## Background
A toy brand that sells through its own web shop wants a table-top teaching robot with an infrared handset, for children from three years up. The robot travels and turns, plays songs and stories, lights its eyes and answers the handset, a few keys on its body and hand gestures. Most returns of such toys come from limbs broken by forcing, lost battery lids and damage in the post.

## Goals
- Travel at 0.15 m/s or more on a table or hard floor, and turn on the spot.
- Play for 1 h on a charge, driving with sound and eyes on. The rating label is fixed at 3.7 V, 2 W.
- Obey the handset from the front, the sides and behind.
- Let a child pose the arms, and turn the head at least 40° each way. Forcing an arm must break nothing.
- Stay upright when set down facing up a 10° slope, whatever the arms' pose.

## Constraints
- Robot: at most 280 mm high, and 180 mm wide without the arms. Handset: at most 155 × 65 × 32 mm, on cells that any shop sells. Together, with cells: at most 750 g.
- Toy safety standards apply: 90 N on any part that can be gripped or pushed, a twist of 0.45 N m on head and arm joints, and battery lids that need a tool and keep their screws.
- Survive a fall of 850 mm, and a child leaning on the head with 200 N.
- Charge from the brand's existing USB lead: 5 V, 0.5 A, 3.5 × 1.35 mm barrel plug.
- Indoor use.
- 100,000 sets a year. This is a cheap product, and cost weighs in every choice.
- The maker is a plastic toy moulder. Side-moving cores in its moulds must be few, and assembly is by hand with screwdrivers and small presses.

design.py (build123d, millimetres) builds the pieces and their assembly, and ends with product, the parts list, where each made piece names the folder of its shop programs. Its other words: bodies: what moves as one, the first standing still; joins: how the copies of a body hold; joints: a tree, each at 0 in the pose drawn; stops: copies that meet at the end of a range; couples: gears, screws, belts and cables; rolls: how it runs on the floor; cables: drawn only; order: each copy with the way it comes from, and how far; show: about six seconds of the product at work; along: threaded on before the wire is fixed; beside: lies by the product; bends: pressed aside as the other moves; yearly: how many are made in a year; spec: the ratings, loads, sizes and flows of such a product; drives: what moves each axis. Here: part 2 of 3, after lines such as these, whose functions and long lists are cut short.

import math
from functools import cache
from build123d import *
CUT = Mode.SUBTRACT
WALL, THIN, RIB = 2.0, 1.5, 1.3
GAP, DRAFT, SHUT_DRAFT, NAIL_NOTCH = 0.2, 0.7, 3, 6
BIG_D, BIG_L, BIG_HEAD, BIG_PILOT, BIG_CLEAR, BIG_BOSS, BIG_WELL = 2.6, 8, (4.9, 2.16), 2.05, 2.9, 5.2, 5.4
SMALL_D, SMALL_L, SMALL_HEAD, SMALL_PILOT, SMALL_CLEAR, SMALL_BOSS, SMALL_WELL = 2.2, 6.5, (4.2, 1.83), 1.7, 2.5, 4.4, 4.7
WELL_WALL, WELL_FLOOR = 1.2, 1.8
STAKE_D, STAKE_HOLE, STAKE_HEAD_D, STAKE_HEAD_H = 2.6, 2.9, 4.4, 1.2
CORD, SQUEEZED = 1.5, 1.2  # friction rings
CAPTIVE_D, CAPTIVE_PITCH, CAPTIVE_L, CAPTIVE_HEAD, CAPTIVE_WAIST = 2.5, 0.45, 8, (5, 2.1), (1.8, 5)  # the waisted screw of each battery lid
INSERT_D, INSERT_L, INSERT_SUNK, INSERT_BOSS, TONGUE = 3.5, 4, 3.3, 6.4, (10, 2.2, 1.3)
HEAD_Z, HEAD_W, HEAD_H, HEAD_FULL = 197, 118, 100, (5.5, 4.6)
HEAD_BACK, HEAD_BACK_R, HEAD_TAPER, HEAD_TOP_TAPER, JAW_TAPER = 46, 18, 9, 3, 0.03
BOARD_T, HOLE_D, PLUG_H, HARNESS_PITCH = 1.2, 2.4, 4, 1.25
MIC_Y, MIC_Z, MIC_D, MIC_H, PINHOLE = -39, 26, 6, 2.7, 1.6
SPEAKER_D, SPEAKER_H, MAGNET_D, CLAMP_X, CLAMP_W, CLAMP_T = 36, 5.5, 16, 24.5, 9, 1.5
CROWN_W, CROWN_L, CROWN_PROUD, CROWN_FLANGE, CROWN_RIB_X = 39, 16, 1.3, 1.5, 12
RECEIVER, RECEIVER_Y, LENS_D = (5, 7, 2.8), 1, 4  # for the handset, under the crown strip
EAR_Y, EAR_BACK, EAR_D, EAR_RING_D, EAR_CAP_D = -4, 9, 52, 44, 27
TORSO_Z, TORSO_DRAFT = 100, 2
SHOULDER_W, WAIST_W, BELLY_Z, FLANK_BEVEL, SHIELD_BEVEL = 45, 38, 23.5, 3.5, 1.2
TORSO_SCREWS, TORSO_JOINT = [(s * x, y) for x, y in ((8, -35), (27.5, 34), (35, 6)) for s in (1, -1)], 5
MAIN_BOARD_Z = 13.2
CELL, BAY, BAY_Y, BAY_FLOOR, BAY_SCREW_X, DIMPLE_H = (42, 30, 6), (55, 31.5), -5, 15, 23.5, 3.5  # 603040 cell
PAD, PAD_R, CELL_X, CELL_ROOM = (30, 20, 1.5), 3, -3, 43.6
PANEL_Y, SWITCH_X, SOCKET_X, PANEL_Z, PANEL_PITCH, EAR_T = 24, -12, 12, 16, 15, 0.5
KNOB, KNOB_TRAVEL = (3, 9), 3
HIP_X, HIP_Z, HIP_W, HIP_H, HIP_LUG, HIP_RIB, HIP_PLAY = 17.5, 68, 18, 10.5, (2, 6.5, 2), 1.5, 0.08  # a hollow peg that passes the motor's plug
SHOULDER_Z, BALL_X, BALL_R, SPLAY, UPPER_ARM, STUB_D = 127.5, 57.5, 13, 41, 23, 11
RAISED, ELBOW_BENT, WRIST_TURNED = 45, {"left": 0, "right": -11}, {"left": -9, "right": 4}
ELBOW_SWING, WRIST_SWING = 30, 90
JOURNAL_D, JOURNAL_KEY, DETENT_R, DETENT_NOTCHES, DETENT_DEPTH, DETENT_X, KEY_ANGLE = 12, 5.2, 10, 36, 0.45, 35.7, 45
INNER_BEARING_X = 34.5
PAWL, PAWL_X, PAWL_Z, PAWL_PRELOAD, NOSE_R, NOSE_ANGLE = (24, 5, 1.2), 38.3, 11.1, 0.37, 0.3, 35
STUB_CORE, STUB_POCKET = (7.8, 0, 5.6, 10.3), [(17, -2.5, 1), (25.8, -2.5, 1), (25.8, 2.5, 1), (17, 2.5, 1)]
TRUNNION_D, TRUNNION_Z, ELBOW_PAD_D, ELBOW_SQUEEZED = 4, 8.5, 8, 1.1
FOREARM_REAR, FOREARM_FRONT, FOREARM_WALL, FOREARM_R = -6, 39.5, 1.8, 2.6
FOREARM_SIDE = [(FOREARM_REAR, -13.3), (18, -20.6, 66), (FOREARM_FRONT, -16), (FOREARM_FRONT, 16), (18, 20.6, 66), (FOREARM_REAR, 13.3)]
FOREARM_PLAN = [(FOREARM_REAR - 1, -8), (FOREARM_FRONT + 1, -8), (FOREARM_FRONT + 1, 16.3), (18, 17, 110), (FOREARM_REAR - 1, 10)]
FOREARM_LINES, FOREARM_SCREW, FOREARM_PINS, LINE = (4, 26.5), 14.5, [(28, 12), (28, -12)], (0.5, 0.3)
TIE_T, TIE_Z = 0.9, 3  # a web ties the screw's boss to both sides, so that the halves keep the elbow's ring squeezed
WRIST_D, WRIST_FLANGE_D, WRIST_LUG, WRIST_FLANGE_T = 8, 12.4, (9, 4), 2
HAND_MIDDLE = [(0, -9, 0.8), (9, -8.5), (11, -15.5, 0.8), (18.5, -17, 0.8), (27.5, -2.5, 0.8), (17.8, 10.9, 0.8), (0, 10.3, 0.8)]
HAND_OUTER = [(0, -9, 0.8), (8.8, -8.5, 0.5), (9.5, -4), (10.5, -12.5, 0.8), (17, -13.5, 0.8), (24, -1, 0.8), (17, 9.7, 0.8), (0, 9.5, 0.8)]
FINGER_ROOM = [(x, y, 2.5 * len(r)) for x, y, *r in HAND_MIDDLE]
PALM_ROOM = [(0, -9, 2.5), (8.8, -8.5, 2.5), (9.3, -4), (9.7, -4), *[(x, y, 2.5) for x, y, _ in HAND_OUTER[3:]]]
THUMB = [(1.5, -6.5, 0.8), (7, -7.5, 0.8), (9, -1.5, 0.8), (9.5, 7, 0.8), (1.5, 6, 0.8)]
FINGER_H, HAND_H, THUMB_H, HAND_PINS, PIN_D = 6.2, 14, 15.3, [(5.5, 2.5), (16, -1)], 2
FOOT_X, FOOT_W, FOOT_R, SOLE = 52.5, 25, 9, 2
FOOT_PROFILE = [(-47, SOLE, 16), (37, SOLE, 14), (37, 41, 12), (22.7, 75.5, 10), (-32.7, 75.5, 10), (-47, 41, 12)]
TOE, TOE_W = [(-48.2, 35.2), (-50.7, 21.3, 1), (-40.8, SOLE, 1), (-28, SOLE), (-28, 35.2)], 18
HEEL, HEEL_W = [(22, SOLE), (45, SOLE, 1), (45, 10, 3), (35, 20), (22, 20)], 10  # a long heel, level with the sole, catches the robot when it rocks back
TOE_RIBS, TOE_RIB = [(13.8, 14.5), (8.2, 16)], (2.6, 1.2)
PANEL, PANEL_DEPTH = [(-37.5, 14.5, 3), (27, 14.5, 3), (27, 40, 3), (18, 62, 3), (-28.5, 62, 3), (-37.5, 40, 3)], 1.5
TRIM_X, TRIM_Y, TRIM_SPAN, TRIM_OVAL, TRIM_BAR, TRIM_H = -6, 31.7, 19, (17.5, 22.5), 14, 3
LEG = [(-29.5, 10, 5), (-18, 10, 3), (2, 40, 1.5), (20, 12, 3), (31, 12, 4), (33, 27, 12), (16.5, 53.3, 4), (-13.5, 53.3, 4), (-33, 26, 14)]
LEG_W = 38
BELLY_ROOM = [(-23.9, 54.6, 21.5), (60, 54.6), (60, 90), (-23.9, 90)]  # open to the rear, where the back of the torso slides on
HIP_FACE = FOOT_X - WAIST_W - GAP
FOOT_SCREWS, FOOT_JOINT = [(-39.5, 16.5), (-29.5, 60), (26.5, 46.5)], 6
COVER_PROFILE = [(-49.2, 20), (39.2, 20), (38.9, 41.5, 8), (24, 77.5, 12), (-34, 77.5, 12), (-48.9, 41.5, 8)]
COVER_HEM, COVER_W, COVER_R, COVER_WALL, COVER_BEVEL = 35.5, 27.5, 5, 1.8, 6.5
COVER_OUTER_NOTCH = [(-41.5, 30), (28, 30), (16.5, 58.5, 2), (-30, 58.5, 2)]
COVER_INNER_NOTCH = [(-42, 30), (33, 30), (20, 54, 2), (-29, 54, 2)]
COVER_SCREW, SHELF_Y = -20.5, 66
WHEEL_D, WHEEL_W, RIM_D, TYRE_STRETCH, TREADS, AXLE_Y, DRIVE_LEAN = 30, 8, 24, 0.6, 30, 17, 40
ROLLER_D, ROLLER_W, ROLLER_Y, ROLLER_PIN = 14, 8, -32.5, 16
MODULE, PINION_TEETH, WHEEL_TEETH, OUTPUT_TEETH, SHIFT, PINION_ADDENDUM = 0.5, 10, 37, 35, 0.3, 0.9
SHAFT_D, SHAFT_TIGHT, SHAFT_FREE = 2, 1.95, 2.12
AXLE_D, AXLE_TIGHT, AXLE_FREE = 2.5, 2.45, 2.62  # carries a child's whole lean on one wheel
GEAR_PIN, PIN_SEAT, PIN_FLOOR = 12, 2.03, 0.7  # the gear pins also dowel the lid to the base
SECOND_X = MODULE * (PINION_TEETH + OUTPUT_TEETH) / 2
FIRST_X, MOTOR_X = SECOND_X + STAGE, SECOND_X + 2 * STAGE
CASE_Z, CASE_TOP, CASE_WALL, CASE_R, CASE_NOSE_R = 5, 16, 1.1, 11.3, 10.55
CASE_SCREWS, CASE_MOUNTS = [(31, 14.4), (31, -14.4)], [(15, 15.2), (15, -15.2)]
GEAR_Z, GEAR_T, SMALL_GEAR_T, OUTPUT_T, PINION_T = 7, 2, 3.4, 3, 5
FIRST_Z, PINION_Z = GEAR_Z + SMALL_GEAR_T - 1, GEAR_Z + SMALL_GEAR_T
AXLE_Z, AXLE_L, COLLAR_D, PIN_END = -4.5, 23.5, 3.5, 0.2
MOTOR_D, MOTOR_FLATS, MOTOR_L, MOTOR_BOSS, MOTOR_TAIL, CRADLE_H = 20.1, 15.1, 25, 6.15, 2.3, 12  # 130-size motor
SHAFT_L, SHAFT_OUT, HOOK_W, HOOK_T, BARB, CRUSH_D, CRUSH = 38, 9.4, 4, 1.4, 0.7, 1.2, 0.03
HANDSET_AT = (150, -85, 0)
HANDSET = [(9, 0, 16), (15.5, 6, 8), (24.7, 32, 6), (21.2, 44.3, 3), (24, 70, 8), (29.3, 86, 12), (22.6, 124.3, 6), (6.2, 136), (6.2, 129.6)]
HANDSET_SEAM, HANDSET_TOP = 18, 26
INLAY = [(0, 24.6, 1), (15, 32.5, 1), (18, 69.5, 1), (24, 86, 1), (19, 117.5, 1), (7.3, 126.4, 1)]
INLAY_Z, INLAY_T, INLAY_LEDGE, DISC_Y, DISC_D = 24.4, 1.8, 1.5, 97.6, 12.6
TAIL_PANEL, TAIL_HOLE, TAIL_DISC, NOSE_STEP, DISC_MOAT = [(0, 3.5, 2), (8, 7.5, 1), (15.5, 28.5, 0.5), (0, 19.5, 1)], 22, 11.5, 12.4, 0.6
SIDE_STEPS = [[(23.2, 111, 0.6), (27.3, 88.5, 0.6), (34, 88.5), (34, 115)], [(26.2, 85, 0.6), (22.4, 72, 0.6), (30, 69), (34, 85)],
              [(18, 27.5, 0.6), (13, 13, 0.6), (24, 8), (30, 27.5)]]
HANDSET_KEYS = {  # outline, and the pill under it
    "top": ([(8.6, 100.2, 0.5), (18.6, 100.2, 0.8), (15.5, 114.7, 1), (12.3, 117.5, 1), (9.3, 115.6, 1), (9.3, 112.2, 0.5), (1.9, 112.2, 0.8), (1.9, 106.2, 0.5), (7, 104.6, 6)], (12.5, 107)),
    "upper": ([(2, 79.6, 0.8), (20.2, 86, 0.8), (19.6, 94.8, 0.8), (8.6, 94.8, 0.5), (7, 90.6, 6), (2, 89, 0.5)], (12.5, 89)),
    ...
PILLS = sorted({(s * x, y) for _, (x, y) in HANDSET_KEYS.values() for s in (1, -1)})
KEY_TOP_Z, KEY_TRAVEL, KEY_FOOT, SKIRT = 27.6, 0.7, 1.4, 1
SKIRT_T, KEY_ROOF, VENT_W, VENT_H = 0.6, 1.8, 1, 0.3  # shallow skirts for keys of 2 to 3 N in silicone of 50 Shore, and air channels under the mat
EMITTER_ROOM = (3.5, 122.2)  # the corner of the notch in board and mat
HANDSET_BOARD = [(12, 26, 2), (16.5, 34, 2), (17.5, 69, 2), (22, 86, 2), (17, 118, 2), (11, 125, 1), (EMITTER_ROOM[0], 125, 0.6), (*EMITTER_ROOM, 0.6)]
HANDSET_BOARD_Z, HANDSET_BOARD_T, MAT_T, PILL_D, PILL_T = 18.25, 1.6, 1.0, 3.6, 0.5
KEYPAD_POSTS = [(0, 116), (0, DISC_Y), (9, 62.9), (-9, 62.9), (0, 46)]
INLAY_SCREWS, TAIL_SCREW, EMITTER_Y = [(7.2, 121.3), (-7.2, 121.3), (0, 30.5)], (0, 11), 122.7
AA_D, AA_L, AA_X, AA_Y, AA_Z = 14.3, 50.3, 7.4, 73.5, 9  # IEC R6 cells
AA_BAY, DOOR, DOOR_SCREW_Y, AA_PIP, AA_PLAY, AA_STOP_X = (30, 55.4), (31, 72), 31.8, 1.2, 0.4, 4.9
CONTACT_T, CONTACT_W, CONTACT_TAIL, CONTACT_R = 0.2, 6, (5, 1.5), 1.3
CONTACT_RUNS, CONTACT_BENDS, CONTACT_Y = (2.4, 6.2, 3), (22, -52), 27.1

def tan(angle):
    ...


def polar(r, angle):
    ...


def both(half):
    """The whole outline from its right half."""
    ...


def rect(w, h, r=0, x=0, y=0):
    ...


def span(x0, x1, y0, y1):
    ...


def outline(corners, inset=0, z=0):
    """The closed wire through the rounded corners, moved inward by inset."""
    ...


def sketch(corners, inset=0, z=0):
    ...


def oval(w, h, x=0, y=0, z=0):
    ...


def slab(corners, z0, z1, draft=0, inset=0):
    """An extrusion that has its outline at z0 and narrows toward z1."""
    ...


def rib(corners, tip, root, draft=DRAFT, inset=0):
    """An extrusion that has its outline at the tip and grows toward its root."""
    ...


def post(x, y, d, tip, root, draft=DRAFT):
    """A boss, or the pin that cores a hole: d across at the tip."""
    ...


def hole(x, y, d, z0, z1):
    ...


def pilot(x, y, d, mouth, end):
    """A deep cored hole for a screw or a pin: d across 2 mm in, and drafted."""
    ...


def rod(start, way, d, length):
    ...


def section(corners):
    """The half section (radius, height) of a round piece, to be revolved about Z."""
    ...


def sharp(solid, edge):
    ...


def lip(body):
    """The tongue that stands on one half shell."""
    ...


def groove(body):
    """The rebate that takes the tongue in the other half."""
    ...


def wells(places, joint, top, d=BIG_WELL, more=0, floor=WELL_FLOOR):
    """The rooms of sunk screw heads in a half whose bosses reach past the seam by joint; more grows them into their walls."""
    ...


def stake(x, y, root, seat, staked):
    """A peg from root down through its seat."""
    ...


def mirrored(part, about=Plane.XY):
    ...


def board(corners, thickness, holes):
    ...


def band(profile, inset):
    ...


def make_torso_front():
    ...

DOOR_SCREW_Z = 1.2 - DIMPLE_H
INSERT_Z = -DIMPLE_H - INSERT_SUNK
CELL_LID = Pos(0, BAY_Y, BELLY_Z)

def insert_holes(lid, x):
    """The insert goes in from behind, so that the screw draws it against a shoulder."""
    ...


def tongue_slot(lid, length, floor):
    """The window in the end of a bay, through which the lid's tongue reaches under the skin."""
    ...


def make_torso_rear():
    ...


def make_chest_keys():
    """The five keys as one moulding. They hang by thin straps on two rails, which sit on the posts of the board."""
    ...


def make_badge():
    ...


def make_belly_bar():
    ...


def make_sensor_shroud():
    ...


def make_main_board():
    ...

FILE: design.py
def door(length, width, x):
    """A flush lid that hooks in by its tongue. Its screw at x is run through the tapped web of its seat, and stays there by its waist."""
    end, under = 0.1 - length / 2, -WALL - 0.1
    with BuildPart() as lid:
        extrude(sketch(rect(length, width, 2), 0.1), -THIN)
        add(post(x, 0, BIG_WELL + 1.8, -DIMPLE_H, -1))
        add([slab(span(end, end + THIN, -TONGUE[0] / 2, TONGUE[0] / 2), under - TONGUE[2], -THIN), slab(span(end - TONGUE[1], end, -TONGUE[0] / 2, TONGUE[0] / 2), under - TONGUE[2], under)])
        chamfer(lid.edges().filter_by(Axis.Y).group_by(Axis.X)[0].sort_by(Axis.Z)[-1], 0.5)
        add([hole(x, 0, BIG_WELL, DOOR_SCREW_Z, 0), hole(x, 0, CAPTIVE_D, -DIMPLE_H, 0)], mode=CUT)  # tapped M2.5
    return lid.part


def make_cell_cover():
    return door(*BAY, BAY_SCREW_X)


def make_cell_pad():
    with BuildPart() as pad:
        with BuildSketch():
            RectangleRounded(*PAD[:2], PAD_R)
        extrude(amount=PAD[2])
    return pad.part


# Arms
STUB = Plane((0, 0, 0), x_dir=(*polar(1, 90 - SPLAY), 0), z_dir=(*polar(1, -SPLAY), 0))  # X along the stub, Z along the elbow's axis
ELBOW = STUB.location * Pos(UPPER_ARM, 0, 0)
BALL_RIM, KEY_X = SHOULDER_W + GAP - BALL_X, 1


def ball(inset, rim=BALL_RIM):
    r = BALL_R - inset
    return Plane.YZ * Solid.revolve(section([(0, rim), (r - rim * tan(DRAFT), rim), (r, r, r - 0.5), (0, r)]), 360, Axis.Z)


@cache
def make_upper_arm():
    """X along the shoulder's axis from the centre of the ball; the stub lies in the XY plane."""
    end = UPPER_ARM + ELBOW_PAD_D / 2 + 0.8
    with BuildPart() as arm:
        add(ball(0))
        add(STUB.location * rod((8, 0, 0), (1, 0, 0), STUB_D, end - 8))
        add(Rot(0, 0, 90 - SPLAY) * Plane.XZ.location * slab([(end - 0.5, -7), (end + 2, -7), (end + 2, 7), (end - 0.5, 7), (end - 0.2, 0)], -7, 7), mode=CUT)
        add([ELBOW * hole(0, 0, ELBOW_PAD_D, -STUB_D / 2 - 0.1, STUB_D / 2 + 0.1), ELBOW * hole(0, 0, TRUNNION_D, -TRUNNION_Z, TRUNNION_Z)])
        gussets = [Rot(0, 0, angle) * rib(rect(2 * BALL_R, RIB), KEY_X + 3.3, BALL_R) for angle in (45, -45)]
        add(ball(1.8, BALL_RIM - 1).cut(*[Plane.YZ * solid for solid in (rib(rect(JOURNAL_KEY, JOURNAL_KEY, 0.8), KEY_X, BALL_R), *gussets)]), mode=CUT)
        add([Plane.YZ * post(*STUB_CORE, 0), Plane.YZ * pilot(0, 0, BIG_PILOT, KEY_X, BALL_R - 1.8)], mode=CUT)
        add([Rot(0, 0, 90 - SPLAY) * rib(STUB_POCKET, s, s * STUB_D) for s in (1, -1)], mode=CUT)
    return arm.part


JOURNAL_SCREW_X = KEY_X - WELL_FLOOR


@cache
def make_shoulder_journal():
    """Z along the shoulder's axis from the centre of the ball; a notch lies on X. It runs in a bearing on each side of its notches."""
    inner, outer, pitch = DETENT_X - BALL_X, SHOULDER_W - WALL - 0.35 - BALL_X, 360 / DETENT_NOTCHES
    end = INNER_BEARING_X - RIB - BALL_X
    spigot = post(0, 0, JOURNAL_D - 0.03, end, outer - 1)
    star = [(*polar(r, (k + step) * pitch), tip) for k in range(DETENT_NOTCHES) for r, step, tip in ((DETENT_R - DETENT_DEPTH, 0, 0), (DETENT_R + 0.05, 0.5, 0.4))]
    with BuildPart() as journal:
        extrude(sketch(star, z=inner), outer - inner)
        add([spigot, hole(0, 0, JOURNAL_D, outer, outer + 3), post(0, 0, JOURNAL_D - 0.6, KEY_X + 3, outer + 3, 1)])
        add([post(0, 0, JOURNAL_D - 4, JOURNAL_SCREW_X, end), post(0, 0, 2 * DETENT_R - 3.6, outer - 1.8, inner).cut(spigot)], mode=CUT)
        add(Rot(0, 0, KEY_ANGLE) * slab(rect(JOURNAL_KEY, JOURNAL_KEY, 0.8), KEY_X, KEY_X + 3, inset=-0.08), mode=CUT)
        add(hole(0, 0, BIG_CLEAR, -5, 5), mode=CUT)
    return journal.part


def make_detent_pawl():
    """A leaf along X whose round nose, toward -Y, is drawn into the flanks of the notch by its preload: 10 N/mm, for a click of 0.05 N m."""
    length, width, thick = PAWL
    flank = math.atan(DETENT_DEPTH / (math.pi * DETENT_R / DETENT_NOTCHES))
    seated = DETENT_R - DETENT_DEPTH + NOSE_R / math.cos(flank)
    nose = PAWL_Z - seated + PAWL_PRELOAD + NOSE_R / math.sin(math.radians(NOSE_ANGLE))
    root = nose * tan(NOSE_ANGLE)
    with BuildPart() as pawl:
        extrude(sketch([(-length / 2, 0), (-root, 0, 0.5), (0, -nose, NOSE_R), (root, 0, 0.5), (length / 2, 0), (length / 2, thick), (-length / 2, thick)], z=-width / 2), width)
    return pawl.part


@cache
def forearm_body(inset, past=0):
    plan = Plane.XZ * slab(FOREARM_PLAN, -30, 30, inset=inset)
    solid = (slab(FOREARM_SIDE, -3, 22, 1, inset - 3 * tan(1)) & plan).solid()
    solid = solid.fillet(FOREARM_R - inset, [e for e in solid.edges() if e.bounding_box().max.Z > -2 and sharp(solid, e)])
    return (solid & slab(rect(200, 200), -past, 40)).solid()


def forearm_notches():
    """The slot for the stub, whose ends stop the elbow, and half of the wrist's bore."""
    apex = STUB_D / 2 / math.sin(math.radians(ELBOW_SWING))
    slot = [(x, s * (apex - x) * tan(ELBOW_SWING)) for x, s in ((-30, -1), (-3, -1), (-3, 1), (-30, 1))]
    return [slab(slot, -3, STUB_D / 2 + GAP), rod((FOREARM_FRONT - 3, 0, 0), (1, 0, 0), WRIST_D + 0.3, 30)]


WRIST_RING_X = FOREARM_FRONT - FOREARM_WALL - SQUEEZED / 2 - 0.05
WRIST_FLANGE_X = WRIST_RING_X - SQUEEZED / 2


def forearm_half(elbow_seat, inside):
    """What both halves share: shell, panel lines, the bearing of the elbow, the web across the screw's boss."""
    eye = rib([(-9, -3.8), (3.8, -3.8, 3.7), (3.8, 3.8, 3.7), (-9, 3.8)], elbow_seat, 20)
    tie = rib(rect(TIE_T, 60, 0, FOREARM_SCREW), TIE_Z, 20)
    rear, front = FOREARM_LINES  # the front line crosses only the top and the bottom
    lines = [slab(corners, -1, 30).cut(forearm_body(LINE[1], 2)) for corners in (rect(LINE[0], 60, 0, rear), *[rect(LINE[0], 10, 0, front, s * 21) for s in (1, -1)])]
    with BuildPart() as half:
        add(forearm_body(0))
        add(forearm_body(FOREARM_WALL, 2).cut(eye, tie, *inside), mode=CUT)
        add(lines, mode=CUT)
        add([*forearm_notches(), hole(0, 0, TRUNNION_D + 0.2, 0, TRUNNION_Z + 0.8)], mode=CUT)
    return half.part


@cache
def make_forearm_outer():
    inside = [post(FOREARM_SCREW, 0, SMALL_BOSS, 0, 20), *[post(x, y, SMALL_BOSS, 0, 20) for x, y in FOREARM_PINS]]
    with BuildPart() as half:
        add(forearm_half(STUB_D / 2 + 0.1 + ELBOW_SQUEEZED, inside))
        add([pilot(FOREARM_SCREW, 0, SMALL_PILOT, 0, 14), *[pilot(x, y, PIN_D + 0.15, 0, 14.5) for x, y in FOREARM_PINS]], mode=CUT)
    return half.part


@cache
def make_forearm_inner():
    x = WRIST_FLANGE_X - WRIST_FLANGE_T / 2
    stop = rib(rect(RIB, 40, 0, x), WRIST_LUG[1] / 2, 20).cut(rod((x - 3, 0, 0), (1, 0, 0), WRIST_FLANGE_D + 0.8, 6))
    inside = [stop, *wells([(FOREARM_SCREW, 0)], 0, 20, SMALL_WELL, WELL_WALL), *[post(x, y, PIN_D + 1.2, 0, 20) for x, y in FOREARM_PINS]]
    with BuildPart() as half:
        add(forearm_half(STUB_D / 2 + 0.1, inside))
        add([post(x, y, PIN_D - 0.05, -2.5, 0) for x, y in FOREARM_PINS])
        add([*wells([(FOREARM_SCREW, 0)], 0, 20, SMALL_WELL), hole(FOREARM_SCREW, 0, SMALL_CLEAR, -1, 5)], mode=CUT)
    return half.part


def hand_body(inset, past=0):
    tier = lambda corners, top, draft, more=0: slab(corners, -past, top - inset, draft, inset + more)
    if inset:
        return tier(PALM_ROOM, HAND_H, 2, 0.05).fuse(tier(FINGER_ROOM, FINGER_H, 2))
    return tier(HAND_MIDDLE, FINGER_H, 2).fuse(tier(HAND_OUTER, HAND_H, 2, 0.05), slab(THUMB, HAND_H - 0.5, THUMB_H, 15))


def hand_half():
    """X from the front of the forearm, Z out of the seam between the middle fingers."""
    flange = WRIST_FLANGE_X - FOREARM_FRONT
    with BuildPart() as half:
        add(hand_body(0))
        add([rod((0.5, 0, 0), (-1, 0, 0), WRIST_D, 0.5 - flange), rod((flange, 0, 0), (-1, 0, 0), WRIST_FLANGE_D, WRIST_FLANGE_T)])
        add(slab(span(flange - WRIST_FLANGE_T, flange, 0, WRIST_LUG[0]), 0, WRIST_LUG[1] / 2))
        split(bisect_by=Plane.XY)
        add(hand_body(THIN, 1).cut(*[post(x, y, PIN_D + 2, 0, HAND_H) for x, y in HAND_PINS]), mode=CUT)
        add(rod((2, 0, 0), (-1, 0, 0), WRIST_D - 3.4, 10), mode=CUT)
    return half.part


@cache
def make_hand_pin_half():
    with BuildPart() as half:
        add(hand_half())
        add([post(x, y, PIN_D - 0.1, -2.5, 0) for x, y in HAND_PINS])
    return half.part


@cache
def make_hand_socket_half():
    with BuildPart() as half:
        add(hand_half())
        add([pilot(x, y, PIN_D, 0, HAND_H - THIN) for x, y in HAND_PINS], mode=CUT)
        mirror(about=Plane.XY, mode=Mode.REPLACE)
    return half.part


# Feet
DRIVE = Pos(AXLE_Y, WHEEL_D / 2, 0) * Rot(0, 0, 90 + DRIVE_LEAN)
in_foot = lambda x, y: tuple((DRIVE * Pos(x, y)).position)[:2]
TRIM_STAKES = [(TRIM_X + s * TRIM_SPAN, TRIM_Y) for s in (1, -1)]
TRIM_Z = FOOT_W - PANEL_DEPTH


def rounded_slab(corners, top, draft, inset, past, radius):
    solid = slab(corners, -past, top - inset, draft, inset - past * tan(draft))
    return solid.fillet(radius, solid.edges().group_by(Axis.Z)[-1])


@cache
def foot_body(inset, past=0):
    blocks = [slab(corners, -past, width - inset, 1, inset - past * tan(1)) for corners, width in ((TOE, TOE_W), (HEEL, HEEL_W))]
    return rounded_slab(FOOT_PROFILE, FOOT_W, 1, inset, past, FOOT_R - inset).fuse(*blocks).solid()


@cache
def foot_outer_body(inset, past=0):
    return foot_body(inset, past).cut(rib(PANEL, TRIM_Z - inset, FOOT_W + 1, 20, -inset * 0.7)).solid()


@cache
def foot_inner_body(inset, past=0):
    leg = slab(LEG, FOOT_W - 8, LEG_W - inset, 2, inset - 0.4)
    leg = leg.fillet(2.2 - inset * 0.8, leg.edges().group_by(Axis.Z)[-1])
    belly = rib(BELLY_ROOM, HIP_FACE - inset, 45, 1, -inset)
    hip = slab(rect(HIP_W, HIP_H, 0, 0, HIP_Z), HIP_FACE - inset - 0.5, FOOT_X - HIP_X + inset, DRAFT, inset * 0.9)
    return foot_body(inset, past).fuse(leg).cut(belly).fuse(hip).solid()


def foot_notches():
    """Half of the openings for wheel, roller, the boss of the cover and the driver of its screw."""
    top = WHEEL_W / 2 + 1.5
    wheel = rib(rect(WHEEL_D - 5, 20, 0, AXLE_Y, -2), top, -3, SHUT_DRAFT).fuse(post(AXLE_Y, WHEEL_D / 2, WHEEL_D + 3, top, -3, SHUT_DRAFT) & slab(rect(60, 20, 0, AXLE_Y), -3, 9))
    roller = rib(span(ROLLER_Y - ROLLER_D / 2 - 0.7, COVER_SCREW + 3.3, -30, SOLE + 3.5), ROLLER_W / 2 + 0.9, -3, SHUT_DRAFT)
    return [wheel, roller, rod((COVER_SCREW, SHELF_Y + WALL + 2, 0), (0, 1, 0), BIG_BOSS + 1, 40)]


def toe_ribs():
    (x0, y0, _), (x1, y1, _) = TOE[1:3]
    lean = math.degrees(math.atan2(x1 - x0, y0 - y1))
    return [Pos(x0 + (y0 - y) * tan(lean), y) * Rot(0, 0, lean) * slab(rect(2 * TOE_RIB[1], TOE_RIB[0], 0.5), 0, w, 1) for y, w in TOE_RIBS]


def foot_insides():
    """What both halves share inside: the bearing of the roller and the shelf for the cover's screw, hung on two webs."""
    y = ROLLER_D / 2
    bearing = rib([(ROLLER_Y - 2, SOLE), (ROLLER_Y + 2, SOLE), (ROLLER_Y + 2, y + 2.2, 1.9), (ROLLER_Y - 2, y + 2.2, 1.9)], ROLLER_W / 2 + 0.3, FOOT_W)
    webs = [rib(span(x - RIB / 2, x + RIB / 2, SHELF_Y + 0.5, FOOT_PROFILE[3][1]), 0, FOOT_W) for x in (COVER_SCREW - 4.3, COVER_SCREW + 4.3)]
    return [bearing, *webs, rib(span(COVER_SCREW - 5.2, COVER_SCREW + 5.2, SHELF_Y, SHELF_Y + WELL_FLOOR), 0, FOOT_W)]


def foot_holes():
    return [hole(ROLLER_Y, ROLLER_D / 2, SHAFT_FREE, 0, ROLLER_PIN / 2 + 0.3), rod((COVER_SCREW, SHELF_Y - 1, 0), (0, 1, 0), BIG_CLEAR, 4)]


@cache
def make_left_foot_outer():
    mounts = [in_foot(*p) for p in CASE_MOUNTS]
    inside = [*foot_insides(), *[post(x, y, BIG_BOSS, FOOT_JOINT, FOOT_W) for x, y in FOOT_SCREWS], *[post(x, y, BIG_BOSS, CASE_Z + THIN, FOOT_W) for x, y in mounts]]
    with BuildPart() as half:
        add(foot_outer_body(0))
        add([lip(foot_body), *toe_ribs()])
        add(foot_outer_body(WALL, 3).cut(*inside), mode=CUT)
        add([*foot_notches(), *foot_holes()], mode=CUT)
        add([pilot(x, y, BIG_PILOT, FOOT_JOINT, TRIM_Z - WALL - (x < -35)) for x, y in FOOT_SCREWS + mounts], mode=CUT)
        add([hole(x, y, STAKE_HOLE, TRIM_Z - WALL - 1, FOOT_W) for x, y in TRIM_STAKES], mode=CUT)
    return half.part


def hip_lug():
    """On the rear of the peg's tip; it catches behind the rib of the torso's back."""
    return slab(span(HIP_W / 2 - 1, HIP_W / 2 + HIP_LUG[2], HIP_Z - HIP_LUG[1] / 2, HIP_Z + HIP_LUG[1] / 2), FOOT_X - HIP_X - HIP_LUG[0], FOOT_X - HIP_X)


@cache
def make_right_foot_inner():
    x, y = in_foot(MOTOR_X, 0)
    tail = MOTOR_L + MOTOR_TAIL + GAP - CASE_Z
    backstop = rib(rect(RIB, 9, 0, x, y), tail, LEG_W).cut(slab(rect(4, 2 * SHAFT_D, 0, x, y), tail - 1, SHAFT_L - SHAFT_OUT - CASE_Z + 1.2))  # backs the hooks in a fall, and is notched for the shaft
    with BuildPart() as half:
        add(foot_inner_body(0))
        add([*toe_ribs(), hip_lug()])
        add(foot_inner_body(WALL, 3).cut(*foot_insides(), backstop, *wells(FOOT_SCREWS, FOOT_JOINT, LEG_W, more=WELL_WALL)), mode=CUT)
        add(wells(FOOT_SCREWS, FOOT_JOINT, 0, more=WELL_WALL))
        add(groove(foot_body).cut(foot_body(WALL + 0.1, 3)), mode=CUT)
        add([*foot_notches(), *foot_holes(), *wells(FOOT_SCREWS, FOOT_JOINT, LEG_W)], mode=CUT)
        add([hole(x, y, BIG_CLEAR, -20, 0) for x, y in FOOT_SCREWS], mode=CUT)
    return half.part


def make_right_foot_outer():
    return mirrored(make_left_foot_outer())


def make_left_foot_inner():
    return mirrored(make_right_foot_inner())


@cache
def cover_body(inset, past=0):
    """X outward from the seam of the foot, Y to the rear, Z up from the floor."""
    low = COVER_HEM - 5
    solid = (band(COVER_PROFILE, inset) & slab(rect(2 * COVER_W, 200), low, 90, 1, inset - 5 * tan(1))).solid()
    solid = solid.fillet(COVER_R - inset, [e for e in solid.edges() if abs(e.center().X) > 20 and e.bounding_box().max.Z > low + 1])
    corner = Vector(COVER_W - 0.7, 0, COVER_PROFILE[3][1]) - Vector(1, 0, 1) * (COVER_BEVEL / 2 + inset * math.sqrt(0.5))
    return (solid.split(Plane(corner, z_dir=(-1, 0, -1))) & slab(rect(200, 200), COVER_HEM - past, 90)).solid()


def cover_notches():
    return [Plane.YZ * slab(COVER_OUTER_NOTCH, 15, 70), Plane.YZ * slab(COVER_INNER_NOTCH, -70, -15)]


def belly_notch():
    return Plane.YZ * slab(BELLY_ROOM, -70, -HIP_FACE).fuse(slab(span(-10, 23, 50, 70), -70, -HIP_FACE))


@cache
def make_left_foot_cover():
    top = COVER_PROFILE[3][1]
    with BuildPart() as cover:
        add(cover_body(0))
        add(cover_body(COVER_WALL, 1).cut(post(0, COVER_SCREW, BIG_BOSS, SHELF_Y + WELL_FLOOR, top)), mode=CUT)
        add([*cover_notches(), belly_notch(), pilot(0, COVER_SCREW, BIG_PILOT, SHELF_Y, top - COVER_WALL)], mode=CUT)
    return cover.part


def make_right_foot_cover():
    return mirrored(make_left_foot_cover(), Plane.YZ)


def make_side_trim(staked=True):
    """The bone on the outside of the foot, Z out of its panel."""
    w, h = TRIM_OVAL
    with BuildPart() as trim:
        extrude(sketch(rect(2 * TRIM_SPAN, TRIM_BAR)), TRIM_H - 0.6, taper=10)
        for x in (-TRIM_SPAN, TRIM_SPAN):
            loft([oval(w, h, x), oval(w - 0.2, h - 0.2, x, z=TRIM_H - 1), oval(w - 2, h - 2, x, z=TRIM_H)], ruled=True)
        extrude(sketch(rect(2 * TRIM_SPAN, TRIM_BAR), THIN), 1, mode=CUT)
        for x in (-TRIM_SPAN, TRIM_SPAN):
            extrude(oval(w - 3, h - 3, x), TRIM_H - THIN, mode=CUT)
            add([hole(x, 0, STAKE_D + 1.2, 0, TRIM_H - 1), *stake(x, 0, 0, -WALL, staked)])
    return trim.part


# Drive
def teeth(count, shift, thinned, z, phase=0, addendum=1):
    """An involute gear's outline, 20 degrees, with a tooth at the angle phase."""
    pitch, pressure = MODULE * count / 2, math.radians(20)
    base, root, tip = pitch * math.cos(pressure), pitch + MODULE * (shift - 1.25), pitch + MODULE * (shift + addendum)
    involute = lambda a: math.tan(a) - a
    thick = MODULE * (math.pi / 2 + 2 * shift * math.tan(pressure)) - thinned
    half = lambda r: math.degrees(thick / 2 / pitch + involute(pressure) - involute(math.acos(min(base / r, 1))))
    low, edges = max(base, root), []
    for k in range(count):
        at = lambda r, s, n=k: Vector(*polar(r, phase + 360 * n / count + s * half(r)), z)
        flank = lambda s: [at(r, s) for r in (low, (low + tip) / 2, tip)]
        edges += [Edge.make_three_point_arc(*flank(-1)), Edge.make_line(at(tip, -1), at(tip, 1)), Edge.make_three_point_arc(*flank(1)[::-1]), Edge.make_line(at(root, 1), at(root, -1, k + 1))]
        if low > root:
            edges += [Edge.make_line(at(root, -1), at(low, -1)), Edge.make_line(at(low, 1), at(root, 1))]
    face = Face(Wire(edges))
    return face if face.normal_at().Z > 0 else -face


def small_teeth(z):
    return teeth(PINION_TEETH, SHIFT, 0.02, z, 180 / PINION_TEETH, PINION_ADDENDUM)


def lead_in(d, z, way):
    """The chamfer at the mouth of a bore."""
    return post(0, 0, d, z + 0.3 * way, z, 45)


def make_motor_pinion():
    """It is pressed on until the shaft meets the floor of its bore."""
    with BuildPart() as pinion:
        extrude(small_teeth(0), PINION_T)
        add([hole(0, 0, SHAFT_TIGHT, 0, CASE_Z + SHAFT_OUT - PINION_Z), lead_in(SHAFT_TIGHT, 0, 1)], mode=CUT)
    return pinion.part


def make_compound_gear():
    with BuildPart() as gear:
        extrude(small_teeth(0), SMALL_GEAR_T)
        extrude(teeth(WHEEL_TEETH, -SHIFT, 0.1, SMALL_GEAR_T), GEAR_T)
        add(hole(0, 0, SHAFT_FREE, 0, SMALL_GEAR_T + GEAR_T), mode=CUT)
    return gear.part


def make_output_gear():
    with BuildPart() as gear:
        extrude(teeth(OUTPUT_TEETH, -SHIFT, 0.1, 0), OUTPUT_T)
        revolve(section([(2.75, 0), (6.3, 0), (6.2, 1.2), (2.85, 1.2)]), Axis.Z, mode=CUT)
        add([hole(0, 0, AXLE_TIGHT, 0, OUTPUT_T), lead_in(AXLE_TIGHT, 0, 1)], mode=CUT)
    return gear.part


def pin(length, d=SHAFT_D):
    r, end = d / 2, PIN_END
    with BuildPart() as part:
        revolve(section([(0, 0), (r - end, 0), (r, end), (r, length - end), (r - end, length), (0, length)]), Axis.Z)
    return part.part


def make_drive_axle():
    """Its collar is the main journal, and the shoulder that hub and gear are pressed against."""
    # Knurled under hub and gear, as is the motor's shaft under its pinion; both are drawn plain
    with BuildPart() as axle:
        add([pin(AXLE_L, AXLE_D), hole(0, 0, COLLAR_D, CASE_Z - GAP - AXLE_Z, GEAR_Z - AXLE_Z)])
    return axle.part


def make_wheel_hub():
    r, w = RIM_D / 2, WHEEL_W / 2
    with BuildPart() as hub:
        revolve(section([(AXLE_TIGHT / 2, -w), (2.75, -w), (2.85, -0.8), (r - 1.5, -0.8), (r - 1.4, -w - 1), (r + 1, -w - 1), (r + 1, -w), (r + 0.05, -w), (r - 0.05, w - 0.5), (r - 0.4, w),
                         (r - 1.4, w), (r - 1.5, 0.8), (2.85, 0.8), (2.75, CASE_Z - GAP), (AXLE_TIGHT / 2 + 0.3, CASE_Z - GAP), (AXLE_TIGHT / 2, CASE_Z - GAP - 0.3)]), Axis.Z)
    return hub.part


def make_tyre():
    with BuildPart() as tyre:
        with BuildSketch(Plane.XY.offset(-WHEEL_W / 2)):
            Circle(WHEEL_D / 2)
            Circle(RIM_D / 2 - TYRE_STRETCH / 2, mode=CUT)
            with PolarLocations(WHEEL_D / 2, TREADS, 2):
                Circle(0.55, mode=CUT)
        extrude(amount=WHEEL_W)
    return tyre.part


def make_toe_roller():
    r, w, bore = ROLLER_D / 2, ROLLER_W / 2, SHAFT_FREE / 2
    side = [(bore, w), (2.4, w), (2.5, 0.9), (r - 1.8, 0.9), (r - 1.7, w), (r - 0.06, w, 0.5)]
    with BuildPart() as roller:
        revolve(section([*[(x, -z, *rest) for x, z, *rest in side], (r, 0), *side[::-1]]), Axis.Z)
    return roller.part


CASE = [(-CASE_NOSE_R, -CASE_NOSE_R + 0.6, 9.8), (SECOND_X - 2, -CASE_R, 30), (MOTOR_X + 5, -CASE_R, 7), (MOTOR_X + 5, CASE_R, 7), (SECOND_X - 2, CASE_R, 30), (-CASE_NOSE_R, CASE_NOSE_R - 0.6, 9.8)]


def motor_outline(more, z):
    with BuildSketch(Plane.XY.offset(z)) as can:
        Circle(MOTOR_D / 2 + more)
        Rectangle(MOTOR_FLATS + 2 * more, 2 * MOTOR_D, mode=Mode.INTERSECT)
    return can.sketch.face()


CAN_END = CASE_Z - MOTOR_L - 0.1


def hook_windows():
    """The room over each barb, which runs out through the plate."""
    r, top = MOTOR_D / 2, CASE_Z + THIN + 0.5
    ring = lambda z, s: outline(span(MOTOR_X - HOOK_W / 2 - 0.1 - (z - CAN_END) * tan(DRAFT), MOTOR_X + HOOK_W / 2 + 0.1 + (z - CAN_END) * tan(DRAFT),
                                     s * (r - 1.5 - (z - CAN_END) * tan(SHUT_DRAFT)), s * (r + 0.1 + (z - CAN_END) * tan(DRAFT))), z=z)
    return [Solid.make_loft([ring(CAN_END, s), ring(top, s)], ruled=True) for s in (1, -1)]


def motor_hooks():
    """Two arms whose barbs snap over the end of the can."""
    r, tip = MOTOR_D / 2, CAN_END - 2.2
    arm = rib(rect(HOOK_W, HOOK_T + 1, 0, 0, r + (HOOK_T - 1) / 2 + 0.1), tip, CASE_Z + THIN)
    arm = arm.cut(Plane.YZ * slab([(0, tip), (r + 0.3, tip), (r - BARB, CAN_END - 0.5), (r - BARB, CAN_END), (0, CAN_END)], -HOOK_W, HOOK_W))
    barb = Plane.YZ * slab([(r + 0.3, tip), (r + 0.3, CAN_END), (r - BARB, CAN_END), (r - BARB, CAN_END - 0.5)], -HOOK_W / 2, HOOK_W / 2)
    return [Pos(MOTOR_X, 0) * Rot(0, 0, angle) * solid for angle in (0, 180) for solid in (arm, barb)]


def crush_ribs():
    """Eight beads in the cradle that grip the can, so that the pinion keeps its mesh."""
    out, mouth = CRUSH_D / 2 - CRUSH, CASE_Z - CRADLE_H
    places = [(i * x, j * y) for x, y in ((MOTOR_FLATS / 2 + out, 3.5), polar(MOTOR_D / 2 + out, 60)) for i in (1, -1) for j in (1, -1)]
    bead = Solid.revolve(section([(0, mouth), (0.2, mouth), (CRUSH_D / 2, mouth + 1.5), (CRUSH_D / 2, CASE_Z), (0, CASE_Z)]), 360, Axis.Z)
    return [Pos(MOTOR_X + x, y) * bead for x, y in places]

@cache
def make_gearcase_base():
    top = CASE_Z + THIN
    with BuildPart() as base:
        with BuildSketch(Plane.XY.offset(CASE_Z)):
            add([sketch(CASE), Pos(MOTOR_X, 0) * motor_outline(THIN, 0)])
            for x, y in (CASE_SCREWS[0], CASE_MOUNTS[0]):
                with Locations((x, 0)):
                    SlotCenterToCenter(2 * y, BIG_BOSS + 1.3, rotation=90)
        extrude(amount=THIN)
        extrude(Pos(MOTOR_X, 0) * motor_outline(THIN, CASE_Z), -CRADLE_H, taper=DRAFT)
        extrude(Pos(MOTOR_X, 0) * motor_outline(0.25, CASE_Z - CRADLE_H), CRADLE_H, taper=DRAFT, mode=CUT)
        add([*motor_hooks(), *crush_ribs()])
        add(hook_windows(), mode=CUT)
        add([post(0, 0, COLLAR_D + 2.4, GEAR_Z - 0.1, top), post(SECOND_X, 0, 4, GEAR_Z - 0.1, top), post(FIRST_X, 0, 4.2, FIRST_Z - 0.1, top)])
        add([hole(x, 0, d, CASE_Z - 1, CASE_TOP) for x, d in ((0, COLLAR_D + SHAFT_FREE - SHAFT_D), (MOTOR_X, MOTOR_BOSS + 0.1))], mode=CUT)
        add(Pos(MOTOR_X, 0) * lead_in(MOTOR_BOSS + 0.1, CASE_Z, 1), mode=CUT)
        for x, z in ((SECOND_X, GEAR_Z), (FIRST_X, FIRST_Z)):
            add([hole(x, 0, PIN_SEAT, CASE_Z + PIN_FLOOR, z), Pos(x, 0) * lead_in(PIN_SEAT, z - 0.1, -1)], mode=CUT)
        add([hole(x, y, BIG_CLEAR, CASE_Z, top) for x, y in CASE_SCREWS + CASE_MOUNTS], mode=CUT)
    return base.part


@cache
def make_gearcase_lid():
    low, top = CASE_Z + THIN, CASE_TOP + THIN
    ends = [(0, CASE_TOP - 1), (SECOND_X, GEAR_Z + SMALL_GEAR_T + GEAR_T + 0.2), (FIRST_X, FIRST_Z + SMALL_GEAR_T + GEAR_T + 0.2)]
    with BuildPart() as lid:
        add(slab(CASE, low, top, DRAFT))
        add([slab(rect(BIG_BOSS, BIG_BOSS + 1.2, 2.4, x, y - math.copysign(0.6, y)), low, top, DRAFT) for x, y in CASE_SCREWS])
        add(slab(CASE, low, CASE_TOP, DRAFT, CASE_WALL), mode=CUT)
        add([post(x, 0, 3.9 + 0.5 * (x == 0), z, CASE_TOP + 0.5) for x, z in ends] + [post(x, 0, 4.5 + 0.5 * (x == 0), top + 1.2, top - 0.5) for x, _ in ends])
        for (x, z), d in zip(ends, (AXLE_FREE, PIN_SEAT, PIN_SEAT)):  # the axle runs right through, so that an anvil backs it while the wheel is pressed on
            add([hole(x, 0, d, z, CASE_Z + PIN_FLOOR + GEAR_PIN + GAP if x else AXLE_Z + AXLE_L), Pos(x, 0) * lead_in(d, z, 1)], mode=CUT)
        add([pilot(x, y, BIG_PILOT, low, top) for x, y in CASE_SCREWS], mode=CUT)
    return lid.part


# Handset
def faceted(rings):
    """A solid through the handset's outline at (height, inset)."""
    return Solid.make_loft([outline(both(HANDSET), inset, z) for z, inset in rings], ruled=True)


@cache
def handset_top_body(inset, past=0):
    h = HANDSET_TOP - HANDSET_SEAM
    return faceted([(-past, inset - past * tan(2)), (h - 2 - inset * 0.4, inset + 0.2), (h - inset, 2.2 + inset * 0.4)])


@cache
def handset_bottom_body(inset, past=0):
    h = HANDSET_SEAM
    return faceted([(-past, inset - past * tan(1.5)), (h - 4.5 - inset * 0.2, inset + 0.35), (h - 1.3 - inset * 0.7, 1.7 + inset * 0.7), (h - inset, 4 + inset * 0.2)])


def emitter_notch():
    return rod((0, EMITTER_Y + 1, 0), (0, 1, 0), 5.2, 40)


@cache
def make_handset_top():
    """Z up from the seam."""
    top, seat = HANDSET_TOP - HANDSET_SEAM, INLAY_Z - HANDSET_SEAM
    steps = [slab(s, top - 0.9, top + 1) for s in SIDE_STEPS]
    with BuildPart() as shell:
        add(handset_top_body(0))
        add([lip(handset_top_body), slab(both(TAIL_PANEL), top - 0.2, top + 0.6, 20), post(*TAIL_SCREW, TAIL_DISC, top + 0.9, top, 20)])
        add(handset_top_body(WALL, 3).cut(slab(both(INLAY), seat - 1.3, top, inset=-1.3), post(*TAIL_SCREW, BIG_BOSS, HANDSET_BOARD_Z - HANDSET_SEAM, top)), mode=CUT)
        add([slab(both(INLAY), seat, top + 1, inset=-0.15), slab(both(INLAY), 0, top, inset=INLAY_LEDGE)], mode=CUT)
        add([*steps, *[s.mirror(Plane.YZ) for s in steps], slab(rect(NOSE_STEP, 10, 0, 0, INLAY[-1][1] + 4), top - 0.9, top + 1)], mode=CUT)
        add([emitter_notch(), hole(0, TAIL_HOLE, 1.4, 0, top + 1), hole(*TAIL_SCREW, BIG_PILOT, 0, top - 0.4)], mode=CUT)
    return shell.part


HANDSET_SCREWS, HANDSET_JOINT = [*INLAY_SCREWS, TAIL_SCREW], HANDSET_BOARD_Z - HANDSET_SEAM
DOOR_LID = Pos(0, AA_Y, HANDSET_SEAM) * Rot(0, 0, -90)
AA_FLOOR = HANDSET_SEAM - AA_Z - AA_D / 2 - 0.1


def aa_bay(more=0):
    return [rib(rect(*AA_BAY, 1.5, 0, AA_Y), AA_FLOOR - more, HANDSET_SEAM + 1, DRAFT, -more), rib(rect(*DOOR, 2, 0, AA_Y), HANDSET_SEAM - DIMPLE_H - more, HANDSET_SEAM + 1, 1, -more)]


def door_tongue_slot():
    return tongue_slot(DOOR_LID, DOOR[1], -DIMPLE_H)


def aa_stops():
    """Ribs beside each contact that meet the cell's rim before the leaf is overbent; they also keep a reversed cell off its contact."""
    ends = [(-s * AA_X + i * AA_STOP_X, s * j, AA_L / 2 + AA_PLAY - AA_PIP * (j > 0)) for s in (1, -1) for j in (1, -1) for i in (1, -1)]
    return [rib(span(x - RIB / 2, x + RIB / 2, AA_Y + way * stop, AA_Y + way * (AA_BAY[1] / 2 + 0.6)), HANDSET_SEAM - AA_Z + 3, AA_FLOOR - 0.5) for x, way, stop in ends]


@cache
def make_handset_bottom():
    """Z down from the seam."""
    inside = [*aa_bay(RIB), *wells(HANDSET_SCREWS, HANDSET_JOINT, 20, more=WELL_WALL), DOOR_LID * post(DOOR_SCREW_Y, 0, INSERT_BOSS, INSERT_Z - INSERT_L, -DIMPLE_H)]
    with BuildPart() as shell:
        add(handset_bottom_body(0))
        add(handset_bottom_body(WALL, 3).cut(*inside), mode=CUT)
        add([*wells(HANDSET_SCREWS, HANDSET_JOINT, 0, more=WELL_WALL), slab(rect(RIB, AA_BAY[1] - 10, 0, 0, AA_Y), -HANDSET_JOINT, 1)])
        add(groove(handset_bottom_body).cut(handset_bottom_body(WALL + 0.1, 3)), mode=CUT)
        add([*aa_bay(), *wells(HANDSET_SCREWS, HANDSET_JOINT, 20, floor=RIB), emitter_notch()], mode=CUT)
        add(aa_stops())
        add([*[hole(x, y, BIG_CLEAR, -2, 5) for x, y in HANDSET_SCREWS], *insert_holes(DOOR_LID, DOOR_SCREW_Y), door_tongue_slot()], mode=CUT)
        add(rib(rect(1.4, NAIL_NOTCH, 0.5, DOOR[0] / 2, AA_Y), HANDSET_SEAM - THIN - GAP, HANDSET_SEAM + 1), mode=CUT)  # a nail lifts the door here, and its gate clears
        add([slab(rect(CONTACT_W + 1, 3.2, 0, i * AA_X, AA_Y + j * (AA_BAY[1] / 2 - 1.7)), -1, AA_FLOOR + 0.5) for i in (1, -1) for j in (1, -1)], mode=CUT)
    return shell.part


def make_handset_door():
    return door(*DOOR[::-1], DOOR_SCREW_Y)


MAT_Z = HANDSET_BOARD_Z + HANDSET_BOARD_T


@cache
def make_handset_inlay():
    top = INLAY_Z + INLAY_T
    with BuildPart() as inlay:
        extrude(sketch(both(INLAY), z=INLAY_Z), INLAY_T)
        add(hole(0, DISC_Y, DISC_D + 2 * DISC_MOAT, top - LINE[1], top), mode=CUT)
        with Locations((0, DISC_Y, top)):
            add(Solid.revolve(section([(0, -0.5), (DISC_D / 2, -0.5), (DISC_D / 2 - 0.1, 0.7, 0.6), (0, 0.9)]), 360, Axis.Z))
        for s in (1, -1):  # panel lines
            add(slab(span(s * (DISC_D / 2 + 0.3), s * 30, DISC_Y - LINE[0] / 2, DISC_Y + LINE[0] / 2), top - LINE[1], top), mode=CUT)
            add(Pos(0, 59.8) * Rot(0, 0, s * 17) * slab(span(0, s * 25, -LINE[0] / 2, LINE[0] / 2), top - LINE[1], top), mode=CUT)
        holes = [slab(corners, INLAY_Z, top + 1, inset=-GAP) for corners, _ in HANDSET_KEYS.values()]
        add([*holes, *[h.mirror(Plane.YZ) for h in holes if h.center().X > 1]], mode=CUT)
        add([post(x, y, BIG_BOSS, MAT_Z, INLAY_Z + 0.5) for x, y in INLAY_SCREWS] + [post(x, y, 2, MAT_Z + MAT_T, INLAY_Z + 0.5) for x, y in KEYPAD_POSTS])
        add([hole(x, y, BIG_PILOT, MAT_Z, top - 0.7) for x, y in INLAY_SCREWS], mode=CUT)
    return inlay.part


CONTACTS = [(i * AA_X, AA_Y + j * (CONTACT_Y - CONTACT_T / 2)) for j in (-1, 1) for i in (1, -1)]
MAT = [(11, 26.5, 2), (15, 34, 2), (16.5, 69, 2), (22.8, 85.5, 2), (17.6, 118, 2), (10.8, 124.8, 1), (EMITTER_ROOM[0], 124.8, 0.6), (*EMITTER_ROOM, 0.6)]


@cache
def make_keypad():
    """Z up from the board. The eleven keys stand on thin skirts in one silicone mat; each carries its carbon pill on a stud, and a channel vents each row."""
    foot, slope = 0.1 - SKIRT, (KEY_FOOT - MAT_T) / SKIRT
    underside = [(KEY_FOOT - SKIRT_T + slope * inset, inset) for inset in (foot, SKIRT_T)]
    tapered = lambda corners, rings: Solid.make_loft([outline(corners, inset, z) for z, inset in rings], ruled=True)
    pairs = lambda solids: [*solids, *[s.mirror(Plane.YZ) for s in solids if s.center().X > 1]]
    outlines = [corners for corners, _ in HANDSET_KEYS.values()]
    with BuildPart() as pad:
        extrude(sketch(both(MAT)), MAT_T)
        add(pairs([tapered(corners, [(MAT_T, -SKIRT), (KEY_FOOT, 0), (KEY_TOP_Z - MAT_Z, 0.1)]) for corners in outlines]))
        add(pairs([tapered(corners, [(0, foot), *underside, (KEY_ROOF, SKIRT_T)]) for corners in outlines]), mode=CUT)
        add([slab(rect(60, VENT_W, 0, 0, y), 0, VENT_H) for x, y in PILLS if x > 0], mode=CUT)
        add([hole(x, y, PILL_D, KEY_TRAVEL + PILL_T, KEY_ROOF) for x, y in PILLS])
        add([hole(x, y, BIG_BOSS + 0.2, 0, MAT_T) for x, y in INLAY_SCREWS], mode=CUT)
    return pad.part


HANDSET_BOARD_HOLES = [(x, y, BIG_CLEAR) for x, y in INLAY_SCREWS]
CONTACT_SLOT = (5.4, 1)


def make_handset_board():
    with BuildPart() as plate:
        add(board(both(HANDSET_BOARD), HANDSET_BOARD_T, HANDSET_BOARD_HOLES))
        add([slab(rect(*CONTACT_SLOT, CONTACT_SLOT[1] / 2, x, y), 0, HANDSET_BOARD_T) for x, y in CONTACTS], mode=CUT)
    return plate.part


def make_cell_contact():
    """A leaf along Y from the underside of the board; it bows toward Z, 0.75 into the cell, so that it still presses on the shortest R6 cell of 49.2."""
    with BuildPart() as contact:
        with BuildSketch(Plane.YZ):
            with BuildLine():
                ends = []
                for height in (0, CONTACT_T):
                    run = Line((0, height), (CONTACT_RUNS[0], height))
                    for angle, length in zip(CONTACT_BENDS, CONTACT_RUNS[1:]):
                        arc = JernArc(run @ 1, run % 1, CONTACT_R + (CONTACT_T - height if angle > 0 else height), angle)
                        run = Line(arc @ 1, arc @ 1 + (arc % 1) * length)
                    ends.append(run @ 1)
                Line(*ends)
                Line((0, 0), (0, CONTACT_T))
            make_face()
        extrude(amount=CONTACT_W / 2, both=True)
        add(slab(span(-CONTACT_TAIL[0] / 2, CONTACT_TAIL[0] / 2, -CONTACT_TAIL[1], 0), 0, CONTACT_T))
    return contact.part


# Bought parts
def turned(corners):
    with BuildPart() as part:
        revolve(section(corners), Axis.Z)
    return part.part


def tapping_screw(d, length, head):
    r, h = head[0] / 2, head[1]
    with BuildPart() as screw:
        revolve(section([(0, -length), (0.1 * d, -length), (d / 2, 0.8 * d - length), (d / 2, 0), (r, 0), (r, 0.58 * h), (0.67 * r, h), (0, h)]), Axis.Z)
        add([slab(rect(*size), h - 0.9, h) for size in ((0.5, d), (d, 0.5))], mode=CUT)
    return screw.part


def make_big_screw():
    return tapping_screw(BIG_D, BIG_L, BIG_HEAD)


def make_small_screw():
    return tapping_screw(SMALL_D, SMALL_L, SMALL_HEAD)


def make_captive_screw():
    waist, length = CAPTIVE_WAIST
    r, (head, h) = CAPTIVE_D / 2, CAPTIVE_HEAD
    with BuildPart() as screw:
        revolve(section([(0, -CAPTIVE_L), (r - 0.3, -CAPTIVE_L), (r, 0.3 - CAPTIVE_L), (r, -length), (waist / 2, -length), (waist / 2, 0), (head / 2, 0), (head / 2, 0.45 * h), (0.3 * head, h), (0, h)]), Axis.Z)
        add([slab(rect(*size), h - 0.9, h) for size in ((0.5, CAPTIVE_D), (CAPTIVE_D, 0.5))], mode=CUT)
    return screw.part


def make_insert():
    return turned(span(CAPTIVE_D / 2, INSERT_D / 2, -INSERT_L, 0))


def make_carbon_pill():
    return turned(span(0, PILL_D / 2, 0, PILL_T))


def make_receiver():
    """The tip of its lens is on Z = 0; the legs are bent back."""
    width, length, depth = RECEIVER
    face = -LENS_D / 2
    with BuildPart() as receiver:
        extrude(sketch(rect(width, length), z=face), -depth)
        revolve(section([(0, face), (LENS_D / 2, face), (LENS_D / 2, 0, LENS_D / 2 - 0.2), (0, 0)]), Axis.Z)
        add([slab(rect(0.5, 0.4, 0, x, length / 2 - 0.5), face - depth, face - depth - 3) for x in (-2, 0, 2)])
    return receiver.part


def friction_ring(bore):
    with BuildPart() as ring:
        Torus(bore / 2 + CORD / 2, CORD / 2)
    return ring.part


def make_motor():
    """The 130-size can, its front face on Z = 0, with the solder tags and their capacitor."""
    with BuildPart() as motor:
        extrude(motor_outline(0, 0), -MOTOR_L)
        add([hole(0, 0, 10, -MOTOR_L - MOTOR_TAIL, -MOTOR_L), hole(0, 0, MOTOR_BOSS, 0, 1.7)])
        add([slab(rect(2, 2, 0, MOTOR_FLATS / 2 + 1, y), 1.5 - MOTOR_L, 1.8 - MOTOR_L) for y in (-4, 4)])
        add(slab(rect(1.6, 4, 0, MOTOR_FLATS / 2 + 0.8, 0), 1 - MOTOR_L, 4 - MOTOR_L))
        add(hole(0, 0, SHAFT_D + 0.05, -MOTOR_L - MOTOR_TAIL, 2), mode=CUT)
    return motor.part


def make_motor_shaft():
    return turned(span(0, SHAFT_D / 2, SHAFT_OUT - SHAFT_L, SHAFT_OUT))


def make_speaker():
    return turned([(0, -SPEAKER_H), (MAGNET_D / 2, -SPEAKER_H), (MAGNET_D / 2, -3.5), (SPEAKER_D / 2, -2), (SPEAKER_D / 2, 0), (SPEAKER_D / 2 - 2, 0), (5, -1.5), (0, -0.8)])


def make_microphone():
    return turned(span(0, MIC_D / 2, -MIC_H, 0))


def make_cell():
    with BuildPart() as cell:
        Box(*CELL, align=(Align.CENTER, Align.CENTER, Align.MIN))
        fillet(cell.edges().filter_by(Axis.X), 1.5)
    return cell.part


def panel_part(body, depth):
    """A body behind a plate with two screw holes; the plate's face is on Z = 0."""
    with BuildPart() as part:
        extrude(sketch(rect(PANEL_PITCH + 4.6, body[1], 1)), -EAR_T)
        extrude(sketch(rect(*body)), -depth)
        add([hole(x, 0, SMALL_CLEAR - 0.1, -1, 0) for x in (-PANEL_PITCH / 2, PANEL_PITCH / 2)], mode=CUT)
        add([slab(rect(0.4, 1.5, 0, x, 0), -depth, -depth - 2.5) for x in (-2, 2)])
    return part.part


def make_power_switch():
    with BuildPart() as switch:
        add(panel_part((10.4, 5.8), 5.5))
        extrude(sketch(rect(KNOB[0] + KNOB_TRAVEL, KNOB[0] + 0.1)), -2, mode=CUT)
    return switch.part


def make_switch_knob():
    with BuildPart() as knob:
        extrude(sketch(rect(KNOB[0], KNOB[0]), z=-2), KNOB[1] + 2)
    return knob.part


def make_charge_socket():
    """For the 3.5 x 1.35 barrel plug."""
    with BuildPart() as socket:
        add(panel_part((7, 7), 4.5))
        revolve(section([(0, 0), (3, 0), (3, BELLY_Z - PANEL_Z), (1.9, BELLY_Z - PANEL_Z), (1.9, 0.1), (0.65, 0.1), (0.65, 6), (0, 6)]), Axis.Z)
    return socket.part


def make_aa_cell():
    r = AA_D / 2
    return turned([(0, 0), (r - 0.4, 0), (r, 0.5), (r, AA_L - AA_PIP - 0.5), (r - 0.4, AA_L - AA_PIP), (2.55, AA_L - AA_PIP), (2.55, AA_L), (0, AA_L)])


def make_emitter():
    with BuildPart() as led:
        revolve(section([(0, 0), (2.9, 0), (2.9, 1), (2.5, 1), (2.5, 8.6, 2.35), (0, 8.6)]), Axis.Z)
        add([slab(rect(0.5, 0.5, 0, x), -4, 0) for x in (-1.25, 1.25)])
    return led.part


# Places. Each half shell of the head, torso, forearms and handset has its own Z pointing out of its seam; the halves of a hand or foot share one frame.
def frame(origin, x, z):
    return Plane(origin, x_dir=x, z_dir=z).location


def point(place, x=0, y=0, z=0):
    return [round(v, 3) for v in (place * Pos(x, y, z)).position]


def way(place, x=0, y=0, z=0):
    return [round(v, 5) for v in (place * Pos(x, y, z)).position - place.position]


SIDES = {"left": 1, "right": -1}
ABOUT, OVER = Rot(0, 180, 0), Rot(180, 0, 0)
HEAD, TORSO = frame((0, 0, HEAD_Z), (1, 0, 0), (0, -1, 0)), frame((0, 0, TORSO_Z), (1, 0, 0), (0, -1, 0))
HEAD_REAR, TORSO_REAR = HEAD * ABOUT, TORSO * ABOUT
CROWN = Pos(0, 0, HEAD_Z + HEAD_H / 2)
EARS = [frame((s * (HEAD_W / 2 - EAR_BACK * tan(HEAD_TAPER)), EAR_BACK, HEAD_Z + EAR_Y), (s * tan(HEAD_TAPER), -1, 0), (s, tan(HEAD_TAPER), 0)) for s in SIDES.values()]
SHOULDERS = {n: Pos(s * BALL_X, 0, SHOULDER_Z) * Rot(-RAISED, 0, 0) * frame((0, 0, 0), (s, 0, 0), (0, s, 0)) for n, s in SIDES.items()}
FOREARMS = {n: SHOULDERS[n] * ELBOW * Rot(0, 0, -s * ELBOW_BENT[n]) for n, s in SIDES.items()}
HANDS = {n: FOREARMS[n] * Pos(FOREARM_FRONT + 0.05, 0, 0) * Rot(90 - s * WRIST_TURNED[n], 0, 0) for n, s in SIDES.items()}
JOURNALS = [SHOULDERS[n] * frame((0, 0, 0), (0, 1, 0), (1, 0, 0)) * Rot(0, 0, -s * KEY_ANGLE) for n, s in SIDES.items()]
FEET = {n: frame((s * FOOT_X, 0, 0), (0, 1, 0), (1, 0, 0)) for n, s in SIDES.items()}
DRIVES = {n: FEET[n] * DRIVE * (Pos() if s > 0 else OVER) for n, s in SIDES.items()}
HANDSET_PLACE = Pos(*HANDSET_AT)
HANDSET_UNDER = HANDSET_PLACE * Pos(0, 0, HANDSET_SEAM) * ABOUT
LIDS = [(TORSO_REAR * CELL_LID, BAY_SCREW_X), (HANDSET_UNDER * DOOR_LID, DOOR_SCREW_Y)]
RECEIVER_PLACE = CROWN * Pos(0, RECEIVER_Y, CROWN_PROUD - THIN)


def in_foot_half(side, x, y, z):
    """A place in a foot with Z counted outward; its own Z points toward the other foot."""
    s = SIDES[side]
    return FEET[side] * Pos(x, y, s * z) * (OVER if s > 0 else Pos())


if __name__ == "__main__":
    big, small = make_big_screw(), make_small_screw()
    many = lambda part, places: [place * part for place in places]
    assembly = Compound(children=[
        TORSO * make_torso_front(),  # Torso front-1
        TORSO_REAR * make_torso_rear(),  # Torso rear-1
        *many(big, [TORSO_REAR * Pos(x, y, WELL_FLOOR - TORSO_JOINT) for x, y in TORSO_SCREWS]),  # Torso screw
        TORSO * make_chest_keys(),  # Chest keys-1
        TORSO * make_badge(),  # Badge-1
        TORSO * make_belly_bar(),  # Belly bar-1
        TORSO * make_sensor_shroud(),  # Sensor shroud-1
        TORSO * Pos(0, 0, MAIN_BOARD_Z - BOARD_T) * make_main_board(),  # Main board-1
